Subject: Wheeled robot kit with an AI camera

Hello,

We sell robotics kits to schools and need a small wheeled robot with a camera. The picture goes by Wi-Fi to a classroom computer, which recognises gestures, colours and faces and sends drive commands back. The robot must also follow a line on the floor and measure the distance to what stands ahead. We expect to sell 300 kits a year.

It is stored in a tray of 250 × 140 × 140 mm, leads included, and should weigh no more than 600 g. It runs indoors at 10 to 35 °C, at 0.4 m/s or faster, and must climb a 1.5 mm mat edge from standing. It should drive for two hours at 7.4 V nominal, drawing about 8 W. The schools own protected 18650 cells and charge them outside the robot.

Pupils build it with hand tools, without soldering or liquid glue. They will hold a wheel still, put cells in backwards, pick the robot up by whatever sticks out, and press on screwdrivers and plugs with up to 20 N. None of this may do damage. No lead should fit where it does not belong, and pupils should see where the leads run.

It has to take our construction parts, which have 4 mm holes at 8 mm pitch, at the front and rear on both sides. Please also leave a 12.5 × 23.5 mm opening for our optional servo.

We can pay about 120 euros for a packed kit, and 2,000 euros for tooling in all. We understand that you have sheet metal, machining, plastics and assembly in house, and suppliers for castings, mouldings, electronics, finishing and catalogue parts.

Kind regards,
Product manager, school kits

# The design

Places are x across, y rearward from the front wall's outer face and z up from the floor, in mm.

**What pupils do to half a kilogram**

1. **Load cases.** My first estimate is 470 g. The pieces add up to more: chassis 115, gearmotors 58, wheels 34, castor 14, battery 120, boards 50, camera and ranger 47, line bar and strips 28, hardware about 42, so 508 g or 5.0 N. The cases that decide sizes are the 1.5 mm edge, lifting by the camera or line bar, 20 N on a screwdriver, and a held wheel.

**Getting over the mat's edge**

2. **Two driven wheels and a front ball castor.** The difference in wheel speed steers. Four driven wheels would add two motors, at least 2 × 0.15 A × 6 V = 1.8 W, and bring the draw to about 10 W. A steered axle needs a servo and linkage, and cannot turn on the spot.

3. **The cells lie behind the axle, at y 100; the axle is at y 87.** I estimate the centre of mass at y 54. With the ball at y 6, the tyres carry 48/81 = 59 %. At a friction of 0.8 they grip with 2.4 N. Lifting the 12 mm ball over 1.5 mm takes 0.88 × 2.0 N = 1.8 N. With the cells under the boards, at y 44, grip falls to 1.7 N and the need rises to 2.5 N, so the robot would stick.

4. **Catalogue 1:48 gearmotors and 65 mm wheels.** The edge asks 0.9 N × 32.5 mm = 0.029 N m of each, briefly; they are rated at 0.02 and stall at 0.08 N m. At rated torque they turn at about 150 rpm, which gives 0.51 m/s. The 1:120 type runs free at 80 rpm, only 0.27 m/s. The gearbox's own shaft carries the wheel, with about 1.5 N on it.

**One folded sheet for every face**

5. **Chassis in 2 mm aluminium 5052-H32, laser-cut and folded.** One sheet gives the motor faces, deck, front and rear walls, lower flange and ears for construction parts. A moulded body would take more than the tooling budget. Steel of this thickness would weigh 335 g and bring the robot to 728 g. Steel of 1 mm would pass, at 508 − 115 + 168 = 561 g, but needs paint or plating, which screw heads scratch.

6. **Line bar on two 3 mm aluminium strips.** It carries five reflective sensors, 87 mm between the outer two and 6 mm above the floor. If the robot is held by the bar and one strip takes everything, the front countersunk hole sees 5 N × 89 mm / 14 mm³ = 32 MPa, a sixth of the alloy's yield of about 190 MPa.

7. **Ranger on a clear acrylic plate, 15 mm ahead of the front wall.** The sensor leads climb in that gap, in view. Foam pads 3 mm thick hold the ranger's board clear of the 2.4 mm screw head behind it. An obstacle touching the line bar is still 34 mm from the ranger, beyond its 20 mm minimum.

**A camera that runs warm**

8. **Printed ABS case with vents below and above.** I expect the camera's board to near 80 °C with its flash lit; PLA softens near 60 °C. An adapter plugged on the camera shows one keyed socket and the loader button through the back. Printing needs no mould. The castor block stays cool, so PLA serves there.

**Boards, leads and wrong plugs**

9. **Boards stacked above the deck.** Laying the 42 mm shield behind the controller would make the robot 264 mm long. A clear acrylic board deck keeps the leads off the soldered pins. Bumpers on it support the controller near its terminals: 20 N on a terminal screw puts 28 N on a bumper 13 mm outside the pillars. With only 20 mm of deck working, that is 12 MPa. A folded nickel silver cover screens the Bluetooth module from the motors.

10. **Keyed plugs with 2, 4, 5 and 7 ways.** None fits another's socket. The line bar has a keyed socket too, and the shop solders the ranger's lead to its pins, because push-on housings could be turned round or set on the wrong pins. Three blocked ways stop the shield from seating turned or shifted. Motor leads have ferrules in screw terminals. Motor and switch leads rise through a grommet, with a tie below it that cannot pass.

11. **Two 18650 cells in series.** They give 7.4 V; pulse width holds the motors to 6 V, and a converter makes 5 V. A transistor blocks reversed cells. Each motor has a 0.5 A resettable fuse, and the battery a 3 A one. A rocker switch in the rear wall is the stop.

**Making 300 a year without moulds**

- Chassis: laser, five bends, holes near bends drilled in a jig, anodised.
- Strips: laser, countersink, anodise.
- Front plate and board deck: laser-cut cast acrylic, film left on.
- Camera case, case back, castor block, cradle: filament printing.
- Controller, shield, line bar, camera adapter: FR4 boards, etched and assembled.
- Bluetooth cover: laser, two bends, tumbled.
- Bought: gearmotors, wheels, castor, camera, ranger, battery box, switch, leads, fasteners.
- Before packing, the shop glues the castor into its block and does all soldering and crimping.

**Building it in class**

1. Fit the grommet and front standoffs.
2. Plug the adapter on the camera, close the case and screw its foot to the deck.
3. Screw on the castor, then the strips.
4. Fit the pillars, then the gearmotors. The pillar screws have 1.65 mm heads, because 2.4 mm heads would foul a gearbox sliding in.
5. Fit the battery box, switch and cable tie.
6. Fit the front plate, ranger and line bar.
7. Set the robot on its cradle. Add the board deck, bumpers, controller, motor leads and shield; plug in the leads.
8. Fit the wheels, then the cells and lid.

For service, and for each change of cells, the robot goes back on its cradle. The wheels come off with one screw each, the cells after one lid screw, and the shield unplugs.

**Check against the brief**

- Picture by Wi-Fi, commands back: the ESP32-CAM carries both; the delay in a full classroom is to be tested.
- Line and distance: sensors and ranger are fitted; their readings are to be tested at 0.51 m/s.
- 300 a year: the printing hours per kit have to be worked out.
- Tray: met, 221.5 × 120 × 122 mm over the wire loops, in 250 × 140 × 140 mm.
- 600 g: met, about 508 g.
- 0.4 m/s: met, 0.51 m/s at rated torque.
- 1.5 mm edge: 1.8 N needed against 2.4 N of grip; the friction is to be tested.
- Two hours: met with cells of 2.6 Ah, 2.6 Ah / 1.1 A = 2.4 h.
- 7.4 V, about 8 W: met, 8.1 W.
- 10 to 35 °C: to be tested. Near 40 °C at full rated torque the motor fuses reach their holding current.
- Cells charged outside the robot: met, they lift out after one lid screw.
- Hand tools, no solder or liquid glue: met, pupils only screw, push, tie and tape parts together.
- Held wheel, reversed cells: to be tested. The motors' pulse rate also rests on a winding inductance still to be measured.
- Lifting: the strips (32 MPa) and the camera's foot (4 MPa, of some 30 for printed ABS) hold. To be tested at the wheels' plastic shafts, at the line bar's own board, at the camera case, which hangs on two tapping screws and a 2 mm printed back, at the front plate and the ranger, which only foam tape holds on it, and at the shield and the lead loops, which only plug on.
- 20 N from above: the board deck holds, with 12 MPa against about 70 for cast acrylic; plugs on the shield and the camera are to be tested. On its wheels the robot tips at about 9 N on the right terminal, and at 5.0 N × 33/13 = 13 N on the lid's screw, so the box holds a 20 mm high cradle, printed in PLA. Its two ribs carry the side walls from y 0 to y 110, at x 44 on both sides. The terminals' screws lie between them, at x 34, and so does the lid's, at x 37.5 and y 100, so 20 N there presses the robot down and doesn't tip it. On the cradle it stands 125 mm high in the tray.
- Leads only where they belong: missed at the motors, whose leads can be swapped, which reverses a wheel. Keyed plugs, different left and right and unlike the battery's, must replace the motor terminals; whether they pass the grommet has to be worked out.
- Leads in view: met above the deck and behind the front plate; missed inside the chassis, where the motor and switch leads show mainly from below. A question to the buyer: may pupils turn the robot over to see these? Above the deck, the switch would need another place.
- Construction parts: met at the front for lengthwise and upright beams and for plates, as four of the ring's holes lie 8 mm from its middle, and for beams and plates along the slant at the rear. The front plate is 70 mm wide, which leaves 43 − 35 = 8 mm for a nut behind the front ring's top and bottom holes; a plate of 84 mm would leave 1 mm. At the rear the two rows of holes lie 8 mm apart, square to the slant, so a plate fits both; skewed rows would take it on one only. The rear ears are 28 mm long, which leaves 28 − 22.8 − 2 = 3.2 mm of sheet behind the last hole; at 26 mm it would be 1.2 mm.
- Servo opening: met in size; it has no screw holes of its own, and the board deck 20 mm above it leaves little room for a servo's arm. The buyer must say how the servo is fixed and how high its arm stands; longer pillars would make room.
- Price: not costed; this has to be done against 120 euros before release. Catalogue drives, laser-cut sheet and prints serve it.
- Tooling: not costed. No piece needs a mould, but the drilling jig still needs a price, within the 2,000 euros.

One more trade-off: the line bar reaches far ahead of the ball, so a ramp that starts steeper than about 5° touches the sensors; do the schools use any?

The model below shows the robot without its cradle, and doesn't have the keyed motor plugs yet. These plugs hold up its release, as do the buyer's answers on the leads inside the chassis, the servo and ramps, the costing and the tests still open above.

design.py (build123d, millimetres) builds the pieces and their assembly, and ends with product, the parts list, where each made piece names the folder of its shop programs. Its other words: bodies: what moves as one, the first standing still; joins: how the copies of a body hold; joints: a tree, each at 0 in the pose drawn; holds_by: the pair that keeps a setting, or hand, or load; rolls: how it runs on the floor; cables: drawn only; order: each copy with the way it comes from, and how far; show: about six seconds of the product at work; slack: loose by nature, but captive; along: threaded on before the wire is fixed; yearly: how many are made in a year; spec: the ratings, loads, sizes and flows of such a product; drives: what moves each axis. Part 1 of 3:

FILE: design.py
"""AI camera robot kit: two driven wheels and a ball castor under a folded chassis.

x runs across, y rearward from the face of the front wall, z up. Left and right are as seen from the front.
"""
import math
from collections import namedtuple

from build123d import *


UP = (Align.CENTER, Align.CENTER, Align.MIN)
DOWN = (Align.CENTER, Align.CENTER, Align.MAX)
SIDES = (-1, 1)

# ---- Fasteners
M3, M3_PITCH, M3_CLEAR, M3_CLOSE = 3, 0.5, 3.4, 3.2
M3_HEAD, M3_BUTTON_HEAD = (5.6, 2.4), (5.7, 1.65)
NUT_AF, NUT_H, LOCK_NUT_H = 5.5, 2.4, 4
SUNK_HEAD = 5.5  # ISO 7046 M3
TAPPER, TAPPER_HEAD, TAPPER_PILOT, TAPPER_CLEAR = 2.2, (4.2, 1.8), 1.8, 2.4
WHEEL_SCREW_L, CASE_SCREW_L = 9.5, 6.5
BUTTON_L, SHORT_L, MEDIUM_L, LONG_L, BOLT_L = 6, 8, 12, 16, 30
STUD_L, STUD_UNDERCUT, STANDOFF_DEPTH, SHAFT_PILOT_DEPTH = 6, 1.5 * M3_PITCH, 6, 7

# ---- Chassis; heights are measured from its lower edge
CHASSIS_W, CHASSIS_H, CHASSIS_Z = 90, 31, 17
CHASSIS_L = 125
SHEET, BEND_R = 2, 2
OUTER_R = BEND_R + SHEET
DECK_Z = CHASSIS_Z + CHASSIS_H
WALL_TOP = CHASSIS_H - OUTER_R
END_W = CHASSIS_W - 2 * OUTER_R
RELIEF = OUTER_R + SHEET / 2
GRID, GRID_HOLE = 8, 4  # the kit's building grid
EAR_D, EAR_Y, EAR_BORE = 24, -17, 8
TAIL_L, TAIL_H, TAIL_ANGLE, TAIL_R, TAIL_HOLE_Y = 28, 26, 35, 4, 14  # rear ears
FRONT_FLANGE, FLANGE_TAB_W, FLANGE_TAB_R = 17, 17, 3  # carries the castor, and a strip on each of its two tabs
REAR_FOOT_W, REAR_TAPER_Z = 48, 24
BEND_SLOT, BEND_SLOT_X = 18, 23  # two slots through the front bend
CORNER_HOLE, CORNER_HOLE_AT = 8, (34.5, 13)
CROSS_SLOT, CROSS_SLOT_AT = 14, (20, 12)
SERVO_CUT, SERVO_Y = (12.5, 23.5), 30  # for the kit's optional servo
CABLE_HOLE, CABLE_HOLE_Y, GROMMET_BORE, GROMMET_D, GROMMET_LIP = 12, 54, 8, 15, 2
DECK_SLOT, DECK_SLOT_X, DECK_SLOT_YS = 18, 30, (38, 62)
STACK_WINDOW, STACK_WINDOW_X, WINDOW_R = (12, 32), 17, 4  # windows lighten the deck under the boards
BOX_WINDOW, BOX_SIDE_WINDOW, BOX_WINDOW_X = (20, 32), (14, 32), 29  # and under the battery box
SHAFT_HOLE, PEG_HOLE = 11, 4.5
SIDE_WINDOW, SIDE_WINDOW_Y = (9, 6), 55
KEY_SLOT, KEY_SLOT_W, KEY_SLOT_AT = (20, 13), 6, (12, 21)  # L-shaped cable slot

# ---- Stock wheels for the TT shaft; in the hub, z runs outward from the middle of the tyre
TYRE_D, TYRE_W, TRACK = 65, 13, 107  # the hub's boss holds the tyre clear of the side wall
AXLE_Y, AXLE_Z = 87, TYRE_D / 2
SHOULDER_R, CROWN_R, BEAD_PLAY = 3.2, 20, 0.6
TREAD_BLOCKS, GROOVE_W, GROOVE_DEPTH, GROOVE_PITCH, SIPE_SLANT, TREAD_END_D = 56, 0.4, 0.6, 2.4, 25, 60
RIM_D, RIM_W, BEAD_D, HUB_WALL, HUB_DRAFT = 60, 9, 56, 1.8, 1
HUB_FACE, HUB_BOSS, HUB_CAP, HUB_WELL, HUB_FLOOR, HUB_ROUND = 6, 8.6, 10, 5, 3, 0.6
HUB_HOLES, HUB_HOLE_R, HUB_HOLE = 8, 17, (11, 8)
HUB_RIB, HUB_RIB_H, HUB_GRIP, BORE_DRAFT, LEAD_IN = 1.1, 4, 8, 0.6, 0.4

# ---- TT gearmotor, of the kind that has its peg beside the shaft and both tabs on the far side
GEARBOX_L, GEARBOX_W, GEARBOX_T, GEARBOX_NOSE = 37.6, 22.5, 18.8, 11.3
SHAFT_D, SHAFT_FLAT, SHAFT_OUT = 5.4, 3.7, 9
BOLT_BACK, BOLT_SPAN, PEG_BACK, PEG_D, LUG_X = 20.5, 17.5, 11, 4, 14.3
CAN_D, CAN_FLAT, CAN_END, COLLAR_L = 20.2, 15.1, -50, 11
TAB_X, TAB_Y, TAB_H = -48, 4, 1.6
GEARBOX_X = CHASSIS_W / 2 - SHEET - GEARBOX_T
SHAFT_END = GEARBOX_X + GEARBOX_T + SHAFT_OUT - TRACK / 2
GEARBOX_SEAM, GEARBOX_SCREWS = 0.3, ((6, 7.5), (-15.5, -3))
STALL_TORQUE, FREE_RPM = 0.08, 200

# ---- Ball castor 12 in its printed block
BALL_D, CASTOR_CUP, CASTOR_RIM, CASTOR_OUT, CASTOR_LIP = 12, (18, 9.5), (22, 2), 6.5, 2.5
BLOCK_W, BLOCK_H, BLOCK_R = 26, CHASSIS_Z - CASTOR_OUT, 2
CASTOR_Y, CASTOR_SCREW_Y, CASTOR_SPAN, BLOCK_L, BLOCK_EAR, GLUE_GAP = 6, 11, 33, 22, (10, 3), 0.1

# ---- Line bar on its two strips
STRIP_W, STRIP_R, STRIP_X, STRIP_SPAN, STRIP_END, STRIP_DROP = 15, 4, 31.5, 60, 5, 4
STRIP_SPARE_SPAN, STRIP_SPARE_HOLE, STRIP_SINK = 30, 4.5, 7
STRIP_Y = -20  # midway between the bar's screw and the first of the two at the root
STRIP_T, STRIP_ROOT_SPAN = 3, 12  # the second screw at the root keeps the strip square
STRIP_L = STRIP_SPAN + STRIP_ROOT_SPAN + 2 * STRIP_END
STRIP_TOP = CHASSIS_Z - STRIP_DROP
PCB, PIN_PITCH, PIN, PIN_HOLE, PIN_OUT, PIN_TAIL = 1.6, 2.54, 0.64, 1, 6, 3  # 2.54 pin header standard
BAR_L, BAR_W, BAR_R, BAR_Y = 95, 23, 1, -57
BAR_SLOT, BAR_SLOT_X, BAR_SLOT_Y = 20, 32.5, STRIP_Y - STRIP_SPAN / 2 - BAR_Y
BAR_PINS = 7
SENSOR_XS, SENSOR_Y = (-43.5, -24, 0, 24, 43.5), -4.5  # the outer two keep a web to the board's end
SENSOR_BODY, SENSOR_H, SENSOR_CORNER, SENSOR_LEADS, SENSOR_CLIPS, SENSOR_CLIP_HOLE = (5.8, 10.2), 7, 1.6, (2.54, 5.5), 3.8, 2.5  # TCRT5000
SLEEVE_D, SLEEVE_L, CONTACT_GRIP = 2.2, 14, 0.02  # the sleeves cover the wires soldered to the ranger's pins
CONTACT = PIN - CONTACT_GRIP

# ---- Clear front plate and ranger
PLATE_W, PLATE_H, ACRYLIC, PLATE_GAP, PLATE_HOLE = 70, 30, 3, 15, 4.2  # narrow enough for nuts behind the front ears
PLATE_SPAN = (6 * GRID, 2 * GRID)
PLATE_Z = CHASSIS_Z + CHASSIS_H / 2
PLATE_SCREWS = [(side * PLATE_SPAN[0] / 2, PLATE_Z - side * PLATE_SPAN[1] / 2) for side in SIDES]
RANGER_L, RANGER_W, RANGER_Z, RANGER_HOLES, RANGER_HOLE = 45, 20, 37.5, (41.5, 16.5), 2
EYE_D, EYE_H, EYE_SPAN, EYE_Y, EYE_MOUTH, EYE_CONE = 16, 12, 26, 1, 12.6, 8.5
CRYSTAL, CRYSTAL_Y = (10.5, 3.8, 3.5), 7.8
PAD, PAD_X = (10, 14, 3), 14  # double-sided foam behind the ranger
RANGER_Y = -PLATE_GAP - ACRYLIC - PAD[2]

# ---- Camera; in the case, y runs rearward from its face
CASE_W, CASE_H, CASE_R, CASE_Y, CASE_EDGE = 48, 35, 3, -33, 0.5
CASE_Z = DECK_Z + CASE_H / 2
CASE_DEPTH, CASE_WALL, BACK_T, PRINT_PLAY, SEAM = 23.5, 1.6, 2, 0.3, 0.4
LENS_X, LENS_HOLE, LENS_D = -10, 8.5, 8
FLASH_AT, FLASH_WINDOW, FLASH_MOUTH, FLASH_H = (9.5, 11.5), 3.5, 6.5, 1
FLASH_GAP = 1  # air between the lamp and its well
CAMERA_L, CAMERA_W, CAMERA_T, CAMERA_DEPTH = 40.5, 27, 1.2, 7.6  # ESP32-CAM
CAMERA_ROWS, CAMERA_ROW_X, CAMERA_PINS = 22.86, -7, 8
LEDGE, CHEEK, CHEEK_PLAY, CHEEK_SLOPE, CASE_SCREW_Y = 3, 4.6, 0.15, 42, 14.5
VENT, VENT_PITCH, VENTS, VENT_Y = (13, 2), 4.5, 7, 14  # below and above, for a draught past the camera
BACK_VENT_XS = (10.5, 15)
FOOT_W, FOOT_T, FOOT_SPAN, FOOT_SCREW_Y, FOOT_END, FOOT_RIB = 26, 4, 14, 10, 14, (4, 13)
# The camera plugs into an adapter, which shows one keyed socket and the loader button through the back. Places are x and z in the case.
ADAPTER_L, ADAPTER_W, ADAPTER_R, ADAPTER_X = 27, 28, 1, -3.8  # turned round, it meets the wall of the case
ADAPTER_PORT, LOADER_AT, LOADER_BODY, WINDOW_PLAY, WINDOW_ROOF = (-2, 5.5), (-9.5, -4), (6, 5), 0.6, 3

# ---- Board stack; places on a board are measured from its middle
STACK_Y, PILLAR_L, PILLAR_SPAN, BOARD_GAP = 44, 20, (32, 46), 3
SHELF_W, SHELF_L, SHELF_R = 76, 60, 3
SHELF_NOTCH = (24, 5)  # lets the ribbons up at the rear
SHELF_Z = DECK_Z + PILLAR_L
CONTROLLER_W, CONTROLLER_L, BOARD_R = 76, 54, 2
CONTROLLER_Z = SHELF_Z + ACRYLIC + BOARD_GAP
CONTROLLER_TOP = CONTROLLER_Z + PCB
SOCKET_H, LOW_BAR = 8.5, 1.5  # the shield's pin strips are of the low kind
SHIELD_W, SHIELD_L, SHIELD_AT = 56, 42, (-3, 5)
SHIELD_Z = CONTROLLER_TOP + SOCKET_H + LOW_BAR
SHIELD_TOP = SHIELD_Z + PCB
FRONT_ROW, FRONT_PINS = (0, -13), 14
REAR_ROW, REAR_PINS = (SHIELD_AT[0], 19), 6
FRONT_KEYS, REAR_KEYS = (5,), (2, 5)  # ways with a plugged hole and a clipped pin: the shield seats neither turned nor shifted
TERMINAL_PITCH, TERMINAL_HOLE, TERMINAL_H, TERMINAL_DEPTH, TERMINAL_WIRE_Z = 5, 1.3, 5.5, 8, 2.4
TERMINAL_CAGE, TERMINAL_CAGE_Z, TERMINAL_MOUTH, TERMINAL_FUNNEL = (3.8, 4.4, 4), 1, (2.8, 1.4), 3.2
TERMINAL_SCREW, TERMINAL_SCREW_PITCH, TERMINAL_SCREW_L, TERMINAL_HEAD = 2.5, 0.45, 3, (4.5, 1.8)
TERMINALS = {"left motor": (-34, 14, -90), "right motor": (34, -10, 90)}  # x, y, turn
FERRULE_COLLAR, FERRULE_CRIMP, FERRULE_SEAT = (2.8, 4), (1, 5), 2.8  # the collar begins so far from the screw
FERRULE_FLOOR, FERRULE_TOP = (TERMINAL_WIRE_Z + side * FERRULE_CRIMP[0] / 2 for side in SIDES)
BUMPER_D, BUMPER_X = 6, 29  # they take the screwdriver's push on the terminals
Series = namedtuple("Series", "pitch pin hole end width height floor mated")
XH = Series(pitch=2.5, pin=PIN, hole=0.95, end=2.45, width=5.75, height=7, floor=1.5, mated=9.8)  # JST XH
PH = Series(pitch=2, pin=0.5, hole=0.75, end=1.95, width=4.5, height=6, floor=1.5, mated=8)  # JST PH
XH_SETBACK = 2.2
EDGE_PORT_Y = CONTROLLER_L / 2 - XH.height - XH_SETBACK
BAR_PORT_Y = BAR_W / 2 - XH.height - XH_SETBACK
CAMERA_PORT, BATTERY_PORT = (0, -EDGE_PORT_Y), (-24.3, EDGE_PORT_Y)
BATTERY_WAYS, RANGER_WAYS, CAMERA_WAYS = 2, 4, 5  # with the line bar's seven, no plug fits another's socket
LINE_PORT, RANGER_PORT, BUZZER_AT = (-12, 18.2), (15, 14.5), (-21.3, 9.6)  # on the shield, behind the radio's cover
COVER_L, COVER_W, COVER_H, COVER_AT = 48, 18, 5.4, (3, -6.5)  # screens the radio from the motors; the aerial stands out at the left
COVER_T, COVER_R, COVER_LEG, COVER_LEG_SPAN, COVER_HOLE = 0.4, 0.4, (1, 2.6), 44, 1.3
COVER_BEND = COVER_R + COVER_T
COVER_LEGS = (COVER_LEG_SPAN, COVER_W - COVER_T)
RADIO, RADIO_AT, RADIO_PINS = (37, 15.5, 1.2), (8.5, COVER_AT[1]), 6  # Bluetooth module HC-05
RADIO_CORE, RADIO_CHIP, RADIO_AERIAL = (27, 13, 0.8), (6, 8, 1), 6

# ---- Battery and switch. The cells lie just behind the axle, which puts over half of the weight on the tyres.
HOLDER_L, HOLDER_W, HOLDER_H, HOLDER_AT = 82, 43, 21, (0, 100)
HOLDER_FLOOR, HOLDER_END, HOLDER_SIDE = 1.5, 1.5, 2
HOLDER_HOLES, HOLDER_SINK, HOLDER_LEAD_ZS = (32, 30), 5.6, (7, 3.5)
BAY_L, BAY_WALL, SADDLE_H, SADDLE_SPAN = 74, 1, 0.5, 52  # the cells' bay; a chamber at its left end takes fuse and leads
BAY_X = (HOLDER_L - BAY_L) / 2 - HOLDER_END
CHAMBER_W = HOLDER_L - BAY_L - BAY_WALL - 2 * HOLDER_END
CHAMBER_X = HOLDER_END + (CHAMBER_W - HOLDER_L) / 2
LID_T, LID_SKIRT, LID_SKIRT_Z, LID_PLAY = 1.5, 1.2, 16, 0.1
LID_TONGUE, LID_TONGUE_Z, LID_BOSS = (1, 24, 1.2), 19, 8
LID_TOP = HOLDER_H + LID_T
CELL_D, CELL_L, CELL_PITCH, CONTACT_T, BUTTON_H = 18.5, 69, 20, 0.4, 0.3  # a protected 18650 squeezes its spring from 9.5 to 3.9
CELL_Z = HOLDER_FLOOR + SADDLE_H + CELL_D / 2
CELL_PLUS = BAY_L / 2 - CONTACT_T - BUTTON_H
CONTACT_PLATE, CONTACT_TAG, TAG_Y = (15, 13), 3, 6
FUSE_BODY, FUSE_LEGS, FUSE_LEG, FUSE_LEG_L = (3, 7, 8), 5, 0.8, 4
FUSE_Y = -TAG_Y - FUSE_LEGS / 2
SUNK_Z = HOLDER_FLOOR - (HOLDER_SINK - SUNK_HEAD) / 2  # the screws' heads lie below the floor, clear of the cells
SWITCH_Z = 16  # in the rear wall
SWITCH_RIM, SWITCH_CUT, SWITCH_DEPTH, SWITCH_PANEL, ROCKER_TILT = (21, 15, 2), (19.2, 13), 12.5, (0.8, 2.5), 10
SWITCH_TAB, SWITCH_TAB_XS, RECEPTACLE, RECEPTACLE_BARREL = (0.8, 4.8, 7.5), (0, 7), (3.6, 6.6, 12), (3.2, 8)
WIRE_D, THIN_WIRE_D = 1.3, 1  # 22 AWG at cells and motors, 28 AWG at the camera
BUNDLE_D, TIE_STRAP, TIE_HEAD, TIE_Z = 4.2, (1, 2.5), (5, 4.7, 3.6), 41.5


def row(count, pitch=PIN_PITCH):
    """The places of a connector's pins, along x."""
    return GridLocations(pitch, 1, count, 1)


def ways(count, numbers):
    """The places of some of a pin row's ways, counted from 1 at the left."""
    return Locations(*[((number - (count + 1) / 2) * PIN_PITCH, 0) for number in numbers])


def corners(span):
    return GridLocations(*span, 2, 2)


def pair(span, x=0):
    return [x + side * span / 2 for side in SIDES]


def four(span, middle):
    return [(x, y) for y in pair(span[1], middle[1]) for x in pair(span[0], middle[0])]


# ---- Screws through the chassis, with their nuts inside it
STRIP_FRONT_Y, STRIP_REAR_Y = pair(STRIP_SPAN, STRIP_Y)
STRIP_ROOT_YS = (STRIP_REAR_Y, STRIP_REAR_Y + STRIP_ROOT_SPAN)
STRIP_SCREWS = [(x, y) for y in STRIP_ROOT_YS for x in pair(2 * STRIP_X)]
CASTOR_SCREWS = [(x, CASTOR_SCREW_Y) for x in pair(CASTOR_SPAN)]
FOOT_SCREWS = [(x, FOOT_SCREW_Y) for x in pair(FOOT_SPAN)]
HOLDER_SCREWS = four(HOLDER_HOLES, HOLDER_AT)


# ------------------------------------------------------------------ chassis
def side_wall():
    """A side wall with both ears, in y and z."""
    slope = math.tan(math.radians(TAIL_ANGLE))
    tip = CHASSIS_L + TAIL_L
    axle = (AXLE_Y, AXLE_Z - CHASSIS_Z)
    with BuildSketch() as wall:
        Polygon((EAR_Y, 0), (CHASSIS_L, 0), (tip, TAIL_L * slope), (tip, TAIL_L * slope + TAIL_H), (CHASSIS_L, TAIL_H),
                (CHASSIS_L - RELIEF, TAIL_H), (CHASSIS_L - RELIEF, WALL_TOP), (RELIEF, WALL_TOP), (RELIEF, EAR_D), (EAR_Y, EAR_D), align=None)
        fillet(wall.vertices().group_by(Axis.X)[-1], TAIL_R)
        with Locations((EAR_Y, EAR_D / 2)):
            Circle(EAR_D / 2)
            Circle(EAR_BORE / 2, mode=Mode.SUBTRACT)
            with PolarLocations(GRID, 8):
                Circle(GRID_HOLE / 2, mode=Mode.SUBTRACT)
        with Locations(Location((CHASSIS_L + TAIL_HOLE_Y, TAIL_H / 2 + TAIL_HOLE_Y * slope), TAIL_ANGLE)), GridLocations(GRID, GRID, 3, 2):
            Circle(GRID_HOLE / 2, mode=Mode.SUBTRACT)
        with Locations(axle):  # TT gearmotor face: shaft and peg
            Circle(SHAFT_HOLE / 2, mode=Mode.SUBTRACT)
            with Locations((-PEG_BACK, 0)):
                Circle(PEG_HOLE / 2, mode=Mode.SUBTRACT)
        with Locations((SIDE_WINDOW_Y, axle[1])):
            SlotOverall(*SIDE_WINDOW, mode=Mode.SUBTRACT)
        with Locations(KEY_SLOT_AT):
            for size in ((KEY_SLOT[0], KEY_SLOT_W), (KEY_SLOT_W, KEY_SLOT[1])):
                RectangleRounded(*size, SHEET, align=(Align.MIN, Align.MAX), mode=Mode.SUBTRACT)
    return wall.sketch


def deck_openings():
    with BuildSketch() as openings:
        with Locations((0, CABLE_HOLE_Y)):
            Circle(CABLE_HOLE / 2)
        with Locations((0, SERVO_Y)):
            RectangleRounded(*SERVO_CUT, SHEET / 2)
        with Locations((0, CROSS_SLOT_AT[1])), row(2, 2 * CROSS_SLOT_AT[0]):
            SlotOverall(CROSS_SLOT, GRID_HOLE)
        with Locations(*[(0, y) for y in DECK_SLOT_YS]), row(2, 2 * DECK_SLOT_X):
            SlotOverall(DECK_SLOT, GRID_HOLE, rotation=90)
        with Locations(*four(PILLAR_SPAN, (0, STACK_Y)), *FOOT_SCREWS, *HOLDER_SCREWS):
            Circle(M3_CLEAR / 2)
        with Locations((0, STACK_Y)), row(2, 2 * STACK_WINDOW_X):
            RectangleRounded(*STACK_WINDOW, WINDOW_R)
        with Locations(HOLDER_AT):
            RectangleRounded(*BOX_WINDOW, WINDOW_R)
            with row(2, 2 * BOX_WINDOW_X):
                RectangleRounded(*BOX_SIDE_WINDOW, WINDOW_R)
    return openings.sketch


def front_flange():
    """The flat of the front flange, in x and y."""
    tab_x, tab_end = END_W / 2 - FLANGE_TAB_W, STRIP_ROOT_YS[-1] + STRIP_END
    with BuildSketch() as flange:
        half = [(END_W / 2, OUTER_R), (END_W / 2, tab_end), (tab_x, tab_end), (tab_x, FRONT_FLANGE)]
        Polygon(*half, *[(-x, y) for x, y in reversed(half)], align=None)
        fillet(flange.vertices().filter_by(lambda corner: corner.Y > OUTER_R + SHEET), FLANGE_TAB_R)
        for places, hole in ((CASTOR_SCREWS, M3_CLEAR), (STRIP_SCREWS, M3_CLOSE)):
            with Locations(*places):
                Circle(hole / 2, mode=Mode.SUBTRACT)
    return flange.sketch


def rear_wall():
    """The rear wall, in x and z; it narrows toward its foot, so that the ears lie beside it in the blank."""
    with BuildSketch() as wall:
        half = [(REAR_FOOT_W / 2, OUTER_R), (END_W / 2, REAR_TAPER_Z), (END_W / 2, WALL_TOP)]
        Polygon(*half, *[(-x, z) for x, z in reversed(half)], align=None)
        fillet(wall.vertices().group_by(Axis.Y)[0], TAIL_R)
        with Locations((0, SWITCH_Z)):
            Rectangle(SWITCH_CUT[0] + 0.2, SWITCH_CUT[1], mode=Mode.SUBTRACT)  # snap-in rocker switch 21 x 15, in 2 mm sheet
    return wall.sketch


def make_chassis():
    with BuildPart() as chassis:
        with BuildSketch(Plane.YZ):  # deck, front wall and their bends in section
            with Locations((CHASSIS_L / 2, CHASSIS_H / 2)):
                RectangleRounded(CHASSIS_L, CHASSIS_H, OUTER_R)
                RectangleRounded(CHASSIS_L - 2 * SHEET, CHASSIS_H - 2 * SHEET, BEND_R, mode=Mode.SUBTRACT)
            with Locations((OUTER_R, 0)):
                Rectangle(CHASSIS_L, WALL_TOP, align=Align.MIN, mode=Mode.SUBTRACT)
        extrude(amount=END_W / 2, both=True)
        extrude(front_flange(), amount=SHEET, dir=(0, 0, 1))
        with Locations((0, CHASSIS_L / 2, WALL_TOP)), corners((CHASSIS_W, CHASSIS_L)):  # corner reliefs
            Box(2 * RELIEF, 2 * RELIEF, OUTER_R, align=UP, mode=Mode.SUBTRACT)
        extrude(Plane.XZ.offset(-CHASSIS_L) * rear_wall(), amount=SHEET, dir=(0, -1, 0))
        with BuildSketch(Plane.XZ.offset(-RELIEF)):  # side bends
            with Locations((0, CHASSIS_H / 2)):
                RectangleRounded(CHASSIS_W, CHASSIS_H, OUTER_R)
                RectangleRounded(CHASSIS_W - 2 * SHEET, CHASSIS_H - 2 * SHEET, BEND_R, mode=Mode.SUBTRACT)
            Rectangle(CHASSIS_W, 2 * WALL_TOP, mode=Mode.SUBTRACT)
        extrude(amount=2 * RELIEF - CHASSIS_L)
        for side in SIDES:
            extrude(Plane.YZ.offset(side * CHASSIS_W / 2) * side_wall(), amount=SHEET, dir=(-side, 0, 0))
        with Locations((0, 0, WALL_TOP)), row(2, 2 * BEND_SLOT_X):
            Box(BEND_SLOT, 2 * OUTER_R, OUTER_R, align=UP, mode=Mode.SUBTRACT)
        with BuildSketch(Plane.YZ):  # TT gearmotor face: two bolts
            with Locations(*[(AXLE_Y - BOLT_BACK, AXLE_Z - CHASSIS_Z + side * BOLT_SPAN / 2) for side in SIDES]):
                Circle(M3_CLEAR / 2)
        extrude(amount=CHASSIS_W / 2, both=True, mode=Mode.SUBTRACT)
        extrude(Plane.XY.offset(CHASSIS_H) * deck_openings(), amount=-SHEET, mode=Mode.SUBTRACT)
        with Locations((0, CORNER_HOLE_AT[1], CHASSIS_H)), row(2, 2 * CORNER_HOLE_AT[0]):
            Hole(CORNER_HOLE / 2, SHEET)
        with BuildSketch(Plane.XZ):
            with Locations((0, CHASSIS_H / 2)), corners(PLATE_SPAN):
                Circle(M3_CLEAR / 2)
        extrude(amount=-SHEET, mode=Mode.SUBTRACT)
    return chassis.part


# ------------------------------------------------------------------ flat pieces
def make_front_plate():
    with BuildPart() as plate:
        with BuildSketch():
            Rectangle(PLATE_W, PLATE_H)
            with corners(PLATE_SPAN):
                Circle(PLATE_HOLE / 2, mode=Mode.SUBTRACT)
        extrude(amount=ACRYLIC)
    return plate.part


def make_board_deck():
    with BuildPart() as deck:
        with BuildSketch():
            RectangleRounded(SHELF_W, SHELF_L, SHELF_R)
            with Locations((0, SHELF_L / 2)):
                RectangleRounded(SHELF_NOTCH[0], 2 * SHELF_NOTCH[1], SHELF_R, mode=Mode.SUBTRACT)
            with corners(PILLAR_SPAN):
                Circle(M3_CLEAR / 2, mode=Mode.SUBTRACT)
        extrude(amount=ACRYLIC)
    return deck.part


def strip_blank():
    with BuildSketch() as blank:
        with Locations((STRIP_ROOT_SPAN / 2, 0)):
            RectangleRounded(STRIP_L, STRIP_W, STRIP_R)
        with Locations(*[(y - STRIP_Y, 0) for y in (STRIP_FRONT_Y, *STRIP_ROOT_YS)]):
            Circle(M3_CLOSE / 2, mode=Mode.SUBTRACT)
    return blank.sketch


def make_support_strip():
    with BuildPart() as strip:
        extrude(strip_blank(), amount=STRIP_T)
        with Locations((0, 0, STRIP_T)), row(2, STRIP_SPARE_SPAN):
            CounterSinkHole(STRIP_SPARE_HOLE / 2, STRIP_SINK / 2, counter_sink_angle=90)
    return strip.part


# ------------------------------------------------------------------ bought: wheel
def shaft_section():
    """The TT gearmotor's shaft: 5.4 with two flats."""
    with BuildSketch() as section:
        Circle(SHAFT_D / 2)
        Rectangle(SHAFT_FLAT, 2 * SHAFT_D, mode=Mode.INTERSECT)
    return section.sketch


def make_hub():
    lean = math.tan(math.radians(HUB_DRAFT))
    web_out, web_in = RIM_W / 2, RIM_W / 2 - HUB_WALL
    rim_out, rim_in = RIM_D / 2, RIM_D / 2 - HUB_WALL
    ring_out = BEAD_D / 2 - BEAD_PLAY
    ring_in = ring_out - HUB_WALL
    mouth, floor = SHAFT_END - HUB_GRIP, SHAFT_END + HUB_FLOOR
    with BuildPart() as hub:
        with BuildSketch(Plane.XZ):
            Polygon((0, mouth), (HUB_BOSS / 2, mouth), (HUB_BOSS / 2 + (web_in - mouth) * lean, web_in), (rim_in - RIM_W * lean, web_in),
                    (rim_in, -web_out), (rim_out, -web_out), (rim_out, web_out),
                    (ring_out, web_out), (ring_out - LEAD_IN, HUB_FACE), (ring_in + LEAD_IN, HUB_FACE), (ring_in, web_out),
                    (HUB_CAP / 2 + LEAD_IN, web_out), (HUB_CAP / 2, HUB_FACE),
                    (HUB_WELL / 2 + (HUB_FACE - floor) * lean, HUB_FACE), (HUB_WELL / 2, floor), (0, floor), align=None)
        revolve(axis=Axis.Z)
        rib_in, rib_out = HUB_BOSS / 2 - LEAD_IN, rim_in + LEAD_IN
        with BuildSketch(Plane.XY.offset(web_in)):
            with PolarLocations((rib_in + rib_out) / 2, HUB_HOLES, start_angle=180 / HUB_HOLES):
                Rectangle(rib_out - rib_in, HUB_RIB)
        extrude(amount=-HUB_RIB_H, taper=HUB_DRAFT)
        rib_ends = hub.edges(Select.NEW).filter_by(lambda edge: abs((edge % 0.5).Z) > 0.9)
        fillet(rib_ends + hub.edges().filter_by_position(Axis.Z, web_in - 0.01, web_in + 0.01), HUB_ROUND)
        fillet([edge for edge in hub.edges().filter_by_position(Axis.Z, web_out - 0.01, web_out + 0.01).filter_by(GeomType.CIRCLE)
                if edge.radius < BEAD_D / 2], HUB_ROUND)
        with BuildSketch(Plane.XY.offset(web_in)):
            with PolarLocations(HUB_HOLE_R, HUB_HOLES):
                SlotOverall(*HUB_HOLE)
        extrude(amount=HUB_WALL, mode=Mode.SUBTRACT)
        bore = Plane((0, 0, SHAFT_END), x_dir=(1, 0, 0), z_dir=(0, 0, -1)) * shaft_section()  # it closes on the shaft at its floor
        extrude(bore, amount=HUB_GRIP, taper=-BORE_DRAFT, mode=Mode.SUBTRACT)
        chamfer(hub.faces().sort_by(Axis.Z)[0].inner_wires()[0].edges(), LEAD_IN)
        Hole(TAPPER_CLEAR / 2)
    return hub.part


def make_tyre():
    """A crowned tread between round shoulders: two middle ribs with slanted sipes, and a row of fine blocks over each shoulder."""
    tread, wall = TYRE_D / 2, TYRE_W / 2
    floor = tread - GROOVE_DEPTH
    with BuildPart() as pitch:  # the cross grooves of one pitch
        with BuildSketch(Plane.XZ):
            Polygon((floor, GROOVE_PITCH), (tread, GROOVE_PITCH), (tread, wall), (TREAD_END_D / 2, wall), (TREAD_END_D / 2, wall - GROOVE_DEPTH),
                    (floor - GROOVE_DEPTH, wall - 2 * SHOULDER_R / 3), align=None)
            mirror(about=Plane.XZ)
        extrude(amount=GROOVE_W / 2, both=True)
        for side in SIDES:
            with Locations(Location((0, 0, side * GROOVE_PITCH / 2), side * 120 / TREAD_BLOCKS)), Locations((tread, 0)):
                Box(1.5 * GROOVE_DEPTH, GROOVE_W, GROOVE_PITCH, rotation=(SIPE_SLANT, 0, 0))
    with BuildPart() as tyre:
        with BuildSketch(Plane.XZ) as section:
            with Locations((tread - CROWN_R, 0)):
                Circle(CROWN_R)
            with Locations((BEAD_D / 2, 0)):
                Rectangle(CROWN_R, TYRE_W, align=(Align.MIN, Align.CENTER), mode=Mode.INTERSECT)
            fillet(section.vertices().filter_by(lambda corner: corner.X > RIM_D / 2 and abs(corner.Y) > GROOVE_PITCH), SHOULDER_R)
            Rectangle(RIM_D, RIM_W, mode=Mode.SUBTRACT)  # the beads close round both edges of the rim
            with Locations((tread, 0)), GridLocations(1, GROOVE_PITCH, 1, 3):
                Rectangle(2.5 * GROOVE_DEPTH, GROOVE_W, mode=Mode.SUBTRACT)
        revolve(axis=Axis.Z)
        with PolarLocations(0, TREAD_BLOCKS):
            add(pitch.part, mode=Mode.SUBTRACT)
    return tyre.part


# ------------------------------------------------------------------ camera case
def make_camera_case():
    room_w, room_h = CASE_W - 2 * CASE_WALL, CASE_H - 2 * CASE_WALL
    well_depth, rim_depth = CAMERA_DEPTH - FLASH_H - FLASH_GAP, CAMERA_DEPTH + CAMERA_T - PRINT_PLAY
    pocket = (CAMERA_L + 2 * PRINT_PLAY, CAMERA_W + 2 * PRINT_PLAY)
    with BuildPart() as case:
        with BuildSketch(Plane.XZ):
            RectangleRounded(CASE_W, CASE_H, CASE_R)
        extrude(amount=SEAM - CASE_DEPTH)
        chamfer(case.faces().sort_by(Axis.Y)[0].edges(), CASE_EDGE)
        with BuildSketch(Plane.XZ.offset(-CASE_WALL)):
            RectangleRounded(room_w, room_h, CASE_R - CASE_WALL)
        extrude(amount=-CASE_DEPTH, mode=Mode.SUBTRACT)
        with BuildSketch(Plane.XZ.offset(-CASE_WALL)):  # ledges under the corners of the camera board
            with corners((room_w, room_h)):
                Rectangle(room_w - CAMERA_L + 2 * LEDGE, room_h - CAMERA_W + 2 * LEDGE)
            RectangleRounded(room_w, room_h, CASE_R - CASE_WALL, mode=Mode.INTERSECT)
        extrude(amount=CASE_WALL - rim_depth)
        with BuildSketch(Plane.XZ.offset(-CAMERA_DEPTH)):  # ESP32-CAM board, 40.5 x 27, +-0.2
            Rectangle(*pocket)
        extrude(amount=-CAMERA_T, mode=Mode.SUBTRACT)
        with BuildSketch(Plane.XZ.offset(LEAD_IN - rim_depth)):  # lead-in
            Rectangle(*pocket)
        extrude(amount=-LEAD_IN, taper=-45, mode=Mode.SUBTRACT)
        with BuildSketch(Plane.XZ.offset(-CASE_WALL)):  # light well down to the flash
            with Locations(FLASH_AT):
                Rectangle(FLASH_MOUTH + 2 * CASE_WALL, FLASH_MOUTH + 2 * CASE_WALL)
        extrude(amount=CASE_WALL - well_depth)
        for depth, size in ((0, FLASH_MOUTH), (well_depth, FLASH_WINDOW)):
            with BuildSketch(Plane.XZ.offset(-depth)):
                with Locations(FLASH_AT):
                    Rectangle(size, size)
        loft(mode=Mode.SUBTRACT)
        with Locations(Plane.XZ), Locations((LENS_X, 0)):
            Hole(LENS_HOLE / 2, CASE_WALL)
        with BuildSketch(Plane.YZ):  # slots and seam let the back be pushed home on the board before it is screwed
            with Locations((CASE_SCREW_Y, 0)):
                SlotCenterToCenter(2 * SEAM, TAPPER_CLEAR)
        extrude(amount=CASE_W / 2, both=True, mode=Mode.SUBTRACT)
        with BuildSketch():
            with Locations((0, VENT_Y)), row(VENTS, VENT_PITCH):
                SlotOverall(*VENT, rotation=90)
        extrude(amount=CASE_H / 2, both=True, mode=Mode.SUBTRACT)
    return case.part


def make_case_back():
    """Its inner face lies on y = 0. Two cheeks reach into the case and hold the camera board on its ledges."""
    reach = CASE_DEPTH - CAMERA_DEPTH - CAMERA_T
    cheek_x, cheek_z = CASE_W / 2 - CASE_WALL - CHEEK_PLAY, CASE_H / 2 - CASE_WALL - 2 * PRINT_PLAY
    foot_top, joint_y = FOOT_T - CASE_H / 2, CASE_Y + CASE_DEPTH
    rib_t, rib_h = FOOT_RIB
    port_w, port_h = socket_length(XH, CAMERA_WAYS) + 2 * WINDOW_PLAY, XH.width + 2 * WINDOW_PLAY
    with BuildPart() as back:
        with BuildSketch(Plane.XZ):
            RectangleRounded(CASE_W, CASE_H, CASE_R)
            with Locations(ADAPTER_PORT):  # JST XH socket; the window's roof shortens the printer's bridge
                Rectangle(port_w, port_h, mode=Mode.SUBTRACT)
                with Locations((0, (port_h + WINDOW_ROOF) / 2)):
                    Trapezoid(port_w, WINDOW_ROOF, 45, mode=Mode.SUBTRACT)
            with Locations(LOADER_AT):
                Rectangle(LOADER_BODY[0] + 2 * WINDOW_PLAY, LOADER_BODY[0] + 2 * WINDOW_PLAY, mode=Mode.SUBTRACT)
            with Locations(*[(x, 0) for x in BACK_VENT_XS]):
                SlotOverall(*VENT, rotation=90, mode=Mode.SUBTRACT)
        extrude(amount=-BACK_T)
        with BuildSketch(Plane.YZ.offset(cheek_x - CHEEK), Plane.YZ.offset(-cheek_x)):  # sloped below, to print without support
            Polygon((0, -cheek_z), (0, cheek_z), (-reach, cheek_z), (-reach, reach * math.tan(math.radians(CHEEK_SLOPE)) - cheek_z), align=None)
        extrude(amount=CHEEK)
        with Locations((0, CASE_SCREW_Y - CASE_DEPTH, 0)):
            Cylinder(TAPPER_PILOT / 2, CASE_W, rotation=(0, 90, 0), mode=Mode.SUBTRACT)
        with BuildSketch(Plane.XY.offset(-CASE_H / 2)) as foot:
            Rectangle(FOOT_W, FOOT_END - joint_y, align=(Align.CENTER, Align.MIN))
            fillet(foot.vertices().group_by(Axis.Y)[-1], CASE_R)
            with Locations((0, FOOT_SCREW_Y - joint_y)), row(2, FOOT_SPAN):
                Circle(M3_CLEAR / 2, mode=Mode.SUBTRACT)
        extrude(amount=FOOT_T)
        with BuildSketch(Plane.YZ):  # a rib runs between the screws to the foot's end
            Polygon((BACK_T, foot_top), (FOOT_END - joint_y, foot_top), (BACK_T, foot_top + rib_h), align=None)
        extrude(amount=rib_t / 2, both=True)
    return back.part


def make_castor_block():
    """The castor's rim seats on z = 0, ahead of the two screws."""
    ear_w, ear_t = BLOCK_EAR
    with BuildPart() as block:
        with BuildSketch():
            RectangleRounded(BLOCK_W, BLOCK_L, BLOCK_R)
        extrude(amount=BLOCK_H)
        with BuildSketch(Plane.XY.offset(BLOCK_H)):
            with Locations((0, CASTOR_SCREW_Y - CASTOR_Y)):
                SlotCenterToCenter(CASTOR_SPAN, ear_w)
                with row(2, CASTOR_SPAN):
                    Circle(M3_CLEAR / 2, mode=Mode.SUBTRACT)
        extrude(amount=-ear_t)
        Hole(CASTOR_CUP[0] / 2 + GLUE_GAP)  # ball castor 12, cup 18
        chamfer(block.faces().sort_by(Axis.Z)[0].inner_wires()[0].edges(), LEAD_IN)
    return block.part


# ------------------------------------------------------------------ bare circuit boards
def on_shield(place):
    """A place on the controller, measured from the middle of the shield."""
    return place[0] - SHIELD_AT[0], place[1] - SHIELD_AT[1]


def on_adapter(place):
    """A place in the camera case, measured from the middle of the adapter, whose parts face rearward and whose y points down."""
    return place[0] - ADAPTER_X, -place[1]


ADAPTER_ROWS = [on_adapter((CAMERA_ROW_X, z)) for z in pair(CAMERA_ROWS)]  # lower, upper


def make_camera_adapter():
    with BuildPart() as board:
        with BuildSketch():
            RectangleRounded(ADAPTER_L, ADAPTER_W, ADAPTER_R)
            with Locations(*ADAPTER_ROWS), row(CAMERA_PINS):
                Circle(PIN_HOLE / 2, mode=Mode.SUBTRACT)
            with Locations(on_adapter(ADAPTER_PORT)), row(CAMERA_WAYS, XH.pitch):
                Circle(XH.hole / 2, mode=Mode.SUBTRACT)
        extrude(amount=PCB)
    return board.part


def make_line_bar():
    with BuildPart() as bar:
        with BuildSketch():
            RectangleRounded(BAR_L, BAR_W, BAR_R)
            with Locations((0, BAR_SLOT_Y)), row(2, 2 * BAR_SLOT_X):
                SlotOverall(BAR_SLOT, M3_CLOSE, mode=Mode.SUBTRACT)
            with Locations((0, BAR_PORT_Y)), row(BAR_PINS, XH.pitch):
                Circle(XH.hole / 2, mode=Mode.SUBTRACT)
            with Locations(*[(x, SENSOR_Y) for x in SENSOR_XS]):
                with corners(SENSOR_LEADS):
                    Circle(PIN_HOLE / 2, mode=Mode.SUBTRACT)
                with row(2, SENSOR_CLIPS):
                    Circle(SENSOR_CLIP_HOLE / 2, mode=Mode.SUBTRACT)
        extrude(amount=PCB)
    return bar.part


def make_controller():
    with BuildPart() as board:
        with BuildSketch():
            RectangleRounded(CONTROLLER_W, CONTROLLER_L, BOARD_R)
            with corners(PILLAR_SPAN):
                Circle(M3_CLOSE / 2, mode=Mode.SUBTRACT)
            for place, count in ((FRONT_ROW, FRONT_PINS), (REAR_ROW, REAR_PINS)):
                with Locations(place), row(count):
                    Circle(PIN_HOLE / 2, mode=Mode.SUBTRACT)
            with Locations(*[Location((x, y), turn) for x, y, turn in TERMINALS.values()]), row(2, TERMINAL_PITCH):
                Circle(TERMINAL_HOLE / 2, mode=Mode.SUBTRACT)
            for place, count, hole in ((CAMERA_PORT, CAMERA_WAYS, XH.hole), (BATTERY_PORT, BATTERY_WAYS, PIN_HOLE)):
                with Locations(place), row(count, XH.pitch):
                    Circle(hole / 2, mode=Mode.SUBTRACT)
        extrude(amount=PCB)
    return board.part


def make_shield():
    with BuildPart() as board:
        with BuildSketch():
            RectangleRounded(SHIELD_W, SHIELD_L, BOARD_R)
            for place, turn, count in ((on_shield(FRONT_ROW), 0, FRONT_PINS), (on_shield(REAR_ROW), 0, REAR_PINS), (RADIO_AT, 90, RADIO_PINS)):
                with Locations(Location(place, turn)), row(count):
                    Circle(PIN_HOLE / 2, mode=Mode.SUBTRACT)
            for place, turn, count in ((LINE_PORT, 0, BAR_PINS), (RANGER_PORT, 90, RANGER_WAYS)):
                with Locations(Location(place, turn)), row(count, PH.pitch):
                    Circle(PH.hole / 2, mode=Mode.SUBTRACT)
            with Locations(COVER_AT), corners(COVER_LEGS):
                Circle(COVER_HOLE / 2, mode=Mode.SUBTRACT)
        extrude(amount=PCB)
    return board.part


# ------------------------------------------------------------------ the radio's cover, with the shield's face on z = 0
def cover_wall():
    """The flat of a long wall with its two solder legs, in x and z."""
    with BuildSketch() as wall:
        Rectangle(COVER_L, COVER_H - COVER_BEND, align=(Align.CENTER, Align.MIN))
        with row(2, COVER_LEG_SPAN):
            Rectangle(*COVER_LEG, align=(Align.CENTER, Align.MAX))
        chamfer(wall.vertices().group_by(Axis.Y)[0], COVER_LEG[0] / 4)
    return wall.sketch


def make_bluetooth_cover():
    with BuildPart() as cover:
        with BuildSketch(Plane.YZ):  # roof and both bends
            RectangleRounded(COVER_W, 2 * COVER_H, COVER_BEND)
            RectangleRounded(COVER_W - 2 * COVER_T, 2 * (COVER_H - COVER_T), COVER_R, mode=Mode.SUBTRACT)
            with Locations((0, COVER_H - COVER_BEND)):
                Rectangle(COVER_W, COVER_BEND, align=(Align.CENTER, Align.MIN), mode=Mode.INTERSECT)
        extrude(amount=COVER_L / 2, both=True)
        for side in SIDES:
            extrude(Plane.XZ.offset(side * COVER_W / 2) * cover_wall(), amount=COVER_T, dir=(0, side, 0))
    return cover.part


# ------------------------------------------------------------------ bought: gearmotor, with its shaft along z and its motor toward -x
def can_section(wall=0):
    with BuildSketch() as section:
        with Locations((0, GEARBOX_T / 2)):
            Circle(CAN_D / 2 + wall)
            Rectangle(2 * CAN_D, CAN_FLAT + 2 * wall, mode=Mode.INTERSECT)
    return section.sketch


def make_gearbox():
    rear = GEARBOX_NOSE - GEARBOX_L
    with BuildPart() as box:
        with Locations((GEARBOX_NOSE - GEARBOX_L / 2, 0)):
            Box(GEARBOX_L, GEARBOX_W, GEARBOX_T, align=UP)
        fillet(box.edges().filter_by(Axis.Z).group_by(Axis.X)[-1], 5)
        chamfer(box.faces().sort_by(Axis.Z)[-1].edges() + box.faces().sort_by(Axis.Z)[0].edges(), 0.5)
        with BuildSketch(Plane.XY.offset(GEARBOX_T / 2)):  # seam between the halves of the case
            with Locations((GEARBOX_NOSE - GEARBOX_L / 2, 0)):
                Rectangle(GEARBOX_L, GEARBOX_W)
                RectangleRounded(GEARBOX_L - 2 * GEARBOX_SEAM, GEARBOX_W - 2 * GEARBOX_SEAM, 5 - GEARBOX_SEAM, mode=Mode.SUBTRACT)
        extrude(amount=GEARBOX_SEAM / 2, both=True, mode=Mode.SUBTRACT)
        with Locations(*[Location(place, (180, 0, 0)) for place in GEARBOX_SCREWS]):  # the two screws that close it, sunk in its inner face
            Hole(TAPPER_HEAD[0] / 2, GEARBOX_SEAM)
            with Locations((0, 0, -GEARBOX_SEAM)):
                add(cross_recess(TAPPER_HEAD[0]), mode=Mode.SUBTRACT)
        extrude(Plane.YZ.offset(rear) * can_section(1), amount=-COLLAR_L)  # collar round the motor
        extrude(Plane.YZ.offset(rear) * can_section(), amount=-COLLAR_L, mode=Mode.SUBTRACT)
        with BuildSketch(Plane.XY.offset(GEARBOX_T / 2)):  # front lug
            with Locations((LUG_X - 2, 0)):
                SlotCenterToCenter(4, SHAFT_D)
            with Locations((LUG_X, 0)):
                Circle(M3 / 2, mode=Mode.SUBTRACT)
        extrude(amount=1.5, both=True)
        with Locations((0, 0, GEARBOX_T)):
            Cylinder(4.5, 0.4, align=UP)  # ring round the shaft
            with Locations((-PEG_BACK, 0)):
                Cylinder(PEG_D / 2, SHEET, align=UP)
        with Locations(*[(-BOLT_BACK, side * BOLT_SPAN / 2) for side in SIDES]):
            Hole(M3_CLOSE / 2)
        Hole(SHAFT_D / 2 + 0.05)
    return box.part


def make_motor():
    with BuildPart() as motor:
        extrude(Plane.YZ.offset(CAN_END) * can_section(), amount=GEARBOX_NOSE - GEARBOX_L - CAN_END)
        with Locations((CAN_END, 0, GEARBOX_T / 2)):
            Cylinder(5, 2, rotation=(0, -90, 0), align=UP)  # rear bearing
        with Locations(*[(TAB_X, side * TAB_Y, (GEARBOX_T - CAN_FLAT) / 2) for side in SIDES]):
            Box(0.4, 2.2, TAB_H, align=DOWN)  # solder tabs
    return motor.part

def make_motor_strap():
    start, end, thick = CAN_END - 2, GEARBOX_NOSE - GEARBOX_L, 0.8
    with BuildPart() as strap:
        with BuildSketch(Plane.XY.offset(GEARBOX_T / 2)):
            with Locations((end, 0)):
                Rectangle(end - start + thick, CAN_D + 2 + 2 * thick, align=(Align.MAX, Align.CENTER))
                Rectangle(end - start, CAN_D + 2, align=(Align.MAX, Align.CENTER), mode=Mode.SUBTRACT)
        extrude(amount=2.7, both=True)
    return strap.part


def make_motor_shaft():
    with BuildPart() as shaft:
        Cylinder(SHAFT_D / 2, GEARBOX_T, align=UP)
        extrude(shaft_section(), amount=GEARBOX_T + SHAFT_OUT)
        with Locations((0, 0, GEARBOX_T + SHAFT_OUT)):
            Hole(TAPPER_PILOT / 2, SHAFT_PILOT_DEPTH)
    return shaft.part


def make_motor_capacitor():
    """It lies on the can, across the two tabs, and keeps the brushes' sparks out of the radios."""
    flat, lead = (GEARBOX_T - CAN_FLAT) / 2, 0.4
    with BuildPart() as capacitor:
        with Locations((TAB_X + 5, 0, flat)):
            Cylinder(2.5, 2.4, align=DOWN)
        fillet(capacitor.edges().filter_by(GeomType.CIRCLE), 0.8)
        with Locations((TAB_X + lead, 0, flat - 1)):
            with GridLocations(1, 2.5, 1, 2):
                Box(4, lead, lead, align=(Align.MIN, Align.CENTER, Align.CENTER))
            with GridLocations(1, 1.5 * TAB_Y, 1, 2):
                Box(lead, TAB_Y, lead)
    return capacitor.part


# ------------------------------------------------------------------ bought: castor, with the seat of its rim on z = 0
def make_castor_housing():
    (cup_d, cup_h), (rim_d, rim_t), middle = CASTOR_CUP, CASTOR_RIM, BALL_D / 2 - CASTOR_OUT
    mouth = math.sqrt(BALL_D ** 2 / 4 - (middle + CASTOR_LIP) ** 2)
    with BuildPart() as housing:
        Cylinder(cup_d / 2, cup_h, align=UP)
        fillet(housing.edges().group_by(Axis.Z)[-1], 2)
        Cylinder(rim_d / 2, rim_t, align=DOWN)
        Cone(mouth + 0.9, cup_d / 2 + 0.5, CASTOR_LIP, align=DOWN)  # keeps the ball in
        with Locations((0, 0, middle)):
            Sphere(BALL_D / 2 + 0.1, mode=Mode.SUBTRACT)
    return housing.part


def make_castor_ball():
    with BuildPart() as ball:
        with Locations((0, 0, BALL_D / 2 - CASTOR_OUT)):
            Sphere(BALL_D / 2)
    return ball.part


# ------------------------------------------------------------------ bought: HC-SR04 ranger, with the back of its board on z = 0
def make_ranger_board():
    with BuildPart() as board:
        with BuildSketch():
            Rectangle(RANGER_L, RANGER_W)
            with corners(RANGER_HOLES):
                Circle(RANGER_HOLE / 2, mode=Mode.SUBTRACT)
        extrude(amount=PCB)
        with Locations((0, 2)), row(3, 5.5):
            Box(4, 9, 1.5, align=DOWN)  # chips
        with Locations((0, (PIN_PITCH - RANGER_W) / 2)):
            Box(4 * PIN_PITCH, PIN_PITCH, PIN_PITCH, align=DOWN)  # angled header
        with Locations((0, -(RANGER_W + PIN_OUT) / 2, -PIN_PITCH / 2)), row(4):
            Box(PIN, PIN_OUT, PIN)
        with Locations((0, (PIN_PITCH - RANGER_W) / 2, PCB)), row(4):
            Cone(PIN_HOLE * 0.8, PIN / 2, PIN_HOLE, align=UP)  # its solder joints
    return board.part


def make_ranger_can():
    with BuildPart() as can:
        Cylinder(EYE_D / 2, EYE_H, align=UP)
        fillet(can.edges().filter_by(GeomType.CIRCLE).sort_by(Axis.Z)[-1], 0.6)
        with Locations((0, 0, EYE_H)):
            Hole(EYE_MOUTH / 2, EYE_H / 2)
        with Locations((0, 0, EYE_H / 2)):
            Cone(1, EYE_CONE / 2, 4, align=UP)  # sound cone
    return can.part


def make_ranger_mesh():
    cell, face = 0.8, EYE_H - 0.6
    with BuildPart() as mesh:
        with Locations((0, 0, EYE_H / 2)):
            Cylinder(EYE_MOUTH / 2, face - EYE_H / 2, align=UP)
            Cylinder(EYE_MOUTH / 2 - 0.5, face - EYE_H / 2 - 0.3, align=UP, mode=Mode.SUBTRACT)
        with BuildSketch(Plane.XY.offset(face)):
            with Locations(*[at for at in GridLocations(cell, cell, 11, 11).local_locations if at.position.length < EYE_CONE / 2]):
                Rectangle(0.55, 0.55)
        extrude(amount=-0.3, mode=Mode.SUBTRACT)
    return mesh.part


def make_ranger_crystal():
    with BuildPart() as crystal:
        with BuildSketch():
            SlotOverall(*CRYSTAL[:2])
        extrude(amount=CRYSTAL[2])
        fillet(crystal.faces().sort_by(Axis.Z)[-1].edges(), 0.4)
    return crystal.part


def make_foam_pad():
    with BuildPart() as pad:
        Box(*PAD, align=UP)
    return pad.part


# ------------------------------------------------------------------ bought: ESP32-CAM, with the front of its board on z = 0
def make_camera_board():
    with BuildPart() as board:
        with BuildSketch():
            RectangleRounded(CAMERA_L, CAMERA_W, 2)
        extrude(amount=-CAMERA_T)
        with Locations((LENS_X - 2, 0)):
            Box(15, 14.5, 2, align=UP)  # card slot, which carries the image sensor
        with Locations((LENS_X + 15, 0)):
            Box(5, 12, 2, align=UP)  # socket of the sensor's flex tail
        with Locations(*[(CAMERA_ROW_X, side * CAMERA_ROWS / 2, -CAMERA_T) for side in SIDES]):
            Box(CAMERA_PINS * PIN_PITCH, PIN_PITCH, PIN_PITCH, align=DOWN)
            with row(CAMERA_PINS):
                Box(PIN, PIN, PIN_PITCH + PIN_OUT, align=DOWN)
    return board.part


def make_camera_lens():
    front = CAMERA_DEPTH - PRINT_PLAY
    with BuildPart() as lens:
        with Locations((LENS_X, 0, 2)):
            Box(LENS_HOLE + 1, LENS_HOLE + 1, 2.5, align=UP)
            Cylinder(LENS_D / 2, front - 2, align=UP)
        with Locations((LENS_X, 0, front)):
            Cone(1.3, 2.6, 0.8, align=DOWN, mode=Mode.SUBTRACT)
    return lens.part


def make_camera_flash():
    with BuildPart() as flash:
        with Locations(FLASH_AT):
            Box(3, 3, FLASH_H, align=UP)
    return flash.part


def make_camera_radio():
    with BuildPart() as radio:
        with Locations((4, 0, -CAMERA_T)):
            Box(25.5, 18, 0.8, align=DOWN)
        with Locations((1, 0, -CAMERA_T)):
            Box(18, 16, 3, align=DOWN)
    return radio.part


# ------------------------------------------------------------------ bought: parts on the boards, with the board's face on z = 0
def make_line_sensor():
    """TCRT5000: lamp and detector in a holder that clips into the board. The cut corners mark the lamp's end."""
    body_h = SENSOR_H - 2.2
    with BuildPart() as sensor:
        with BuildSketch() as outline:
            Rectangle(*SENSOR_BODY)
            chamfer(outline.vertices().group_by(Axis.Y)[0], SENSOR_CORNER)
        extrude(amount=body_h, taper=4)
        with Locations((0, 0, body_h)), GridLocations(1, SENSOR_LEADS[1], 1, 2):
            Cylinder(1.6, SENSOR_H - body_h, align=UP)
        fillet(sensor.edges().filter_by(GeomType.CIRCLE).group_by(Axis.Z)[-1], 1.4)
        with row(2, SENSOR_CLIPS + 0.6):
            Box(1.4, 1.4, PCB + 1.2, align=DOWN)
    return sensor.part


def make_line_sensor_leads():
    with BuildPart() as leads:
        with corners(SENSOR_LEADS):
            Box(PIN, PIN, PIN_TAIL, align=DOWN)
    return leads.part


def header_bar(count, height):
    with BuildPart() as bar:
        Box(count * PIN_PITCH, PIN_PITCH, height, align=UP)
        with row(count):
            Box(PIN, PIN, height, align=UP, mode=Mode.SUBTRACT)
    return bar.part


def header_pins(count, keys):
    with BuildPart() as pins:
        with Locations((0, 0, -PIN_TAIL)), row(count):
            Box(PIN, PIN, PIN_TAIL + LOW_BAR + PIN_OUT, align=UP)
        with Locations((0, 0, LOW_BAR)), ways(count, keys):  # clipped at the bar
            Box(PIN_PITCH, PIN_PITCH, PIN_OUT, align=UP, mode=Mode.SUBTRACT)
    return pins.part


def make_front_header_bar():
    return header_bar(FRONT_PINS, LOW_BAR)


def make_front_header_pins():
    return header_pins(FRONT_PINS, FRONT_KEYS)


def make_rear_header_bar():
    return header_bar(REAR_PINS, LOW_BAR)


def make_rear_header_pins():
    return header_pins(REAR_PINS, REAR_KEYS)


def pin_socket(count, keys=()):
    """A keying peg fills the hole of each way in keys."""
    with BuildPart() as socket:
        Box(count * PIN_PITCH, PIN_PITCH, SOCKET_H, align=UP)
        with row(count):
            Box(PIN, 0.3, PIN_TAIL, align=DOWN)
        with Locations((0, 0, SOCKET_H)), ways(count, [number for number in range(1, count + 1) if number not in keys]):
            Box(CONTACT, CONTACT, PIN_OUT + 0.5, align=DOWN, mode=Mode.SUBTRACT)
    return socket.part


def make_front_socket():
    return pin_socket(FRONT_PINS, FRONT_KEYS)


def make_rear_socket():
    return pin_socket(REAR_PINS, REAR_KEYS)


def make_adapter_strip():
    return pin_socket(CAMERA_PINS)


def make_ranger_sleeve():
    """Shrunk over a pin and the wire soldered to it: the mouth lies on z = 0, and the wire leaves at the top."""
    with BuildPart() as sleeve:
        Cylinder(SLEEVE_D / 2, SLEEVE_L, align=UP)
        Box(CONTACT, CONTACT, PIN_OUT + 0.5, align=UP, mode=Mode.SUBTRACT)
    return sleeve.part


def socket_length(series, count):
    return (count - 1) * series.pitch + 2 * series.end


def keyed_section(series, count, play=0):
    """Section of a JST plug, with the two ribs that key it."""
    with BuildSketch() as section:
        Rectangle(socket_length(series, count) - 0.7 * series.end + play, 0.7 * series.width + play)
        with Locations((0, series.width / 2)), row(2, (count - 1) * series.pitch):
            Rectangle(1 + play, 2, align=(Align.CENTER, Align.MAX))
    return section.sketch


def keyed_socket(series, count, tails=True):
    with BuildPart() as socket:
        Box(socket_length(series, count), series.width, series.height, align=UP)
        extrude(Plane.XY.offset(series.floor) * keyed_section(series, count, 0.1), amount=series.height, mode=Mode.SUBTRACT)
        with row(count, series.pitch):
            Box(series.pin, series.pin, series.height - 1, align=UP)
            if tails:
                Box(series.pin, series.pin, PIN_TAIL, align=DOWN)
    return socket.part


def keyed_plug(series, count):
    with BuildPart() as plug:
        extrude(Plane.XY.offset(series.floor) * keyed_section(series, count), amount=series.mated - series.floor)
        with Locations((0, 0, series.mated)):
            Box(socket_length(series, count) - 0.1, 0.7 * series.width, 0.8, align=DOWN)  # grip
        with row(count, series.pitch):
            Box(series.pin - CONTACT_GRIP, series.pin - CONTACT_GRIP, series.height, align=UP, mode=Mode.SUBTRACT)
    return plug.part


def make_line_socket():
    return keyed_socket(PH, BAR_PINS)


def make_ranger_socket():
    return keyed_socket(PH, RANGER_WAYS)


def make_adapter_socket():
    return keyed_socket(XH, CAMERA_WAYS)


SIDE_ENTRY = Location((0, -XH_SETBACK, XH.width / 2), (90, 0, 0))


def xh_side_socket(count):
    """The mouth faces -y."""
    with BuildPart() as socket:
        with Locations(SIDE_ENTRY):
            add(keyed_socket(XH, count, tails=False))
        with row(count, XH.pitch):
            with Locations((0, 0, -PIN_TAIL)):
                Box(PIN, PIN, PIN_TAIL + (XH.width + PIN) / 2, align=UP)
            with Locations((0, -XH_SETBACK / 2, XH.width / 2)):
                Box(PIN, XH_SETBACK, PIN)
    return socket.part


def make_camera_socket():
    return xh_side_socket(CAMERA_WAYS)


def make_battery_socket():
    return xh_side_socket(BATTERY_WAYS)


def make_bar_socket():
    return xh_side_socket(BAR_PINS)


def make_line_plug():
    return keyed_plug(PH, BAR_PINS)


def make_four_way_plug():
    return keyed_plug(PH, RANGER_WAYS)


def make_camera_plug():
    return keyed_plug(XH, CAMERA_WAYS)


def make_battery_plug():
    return keyed_plug(XH, BATTERY_WAYS)


def make_bar_plug():
    return keyed_plug(XH, BAR_PINS)
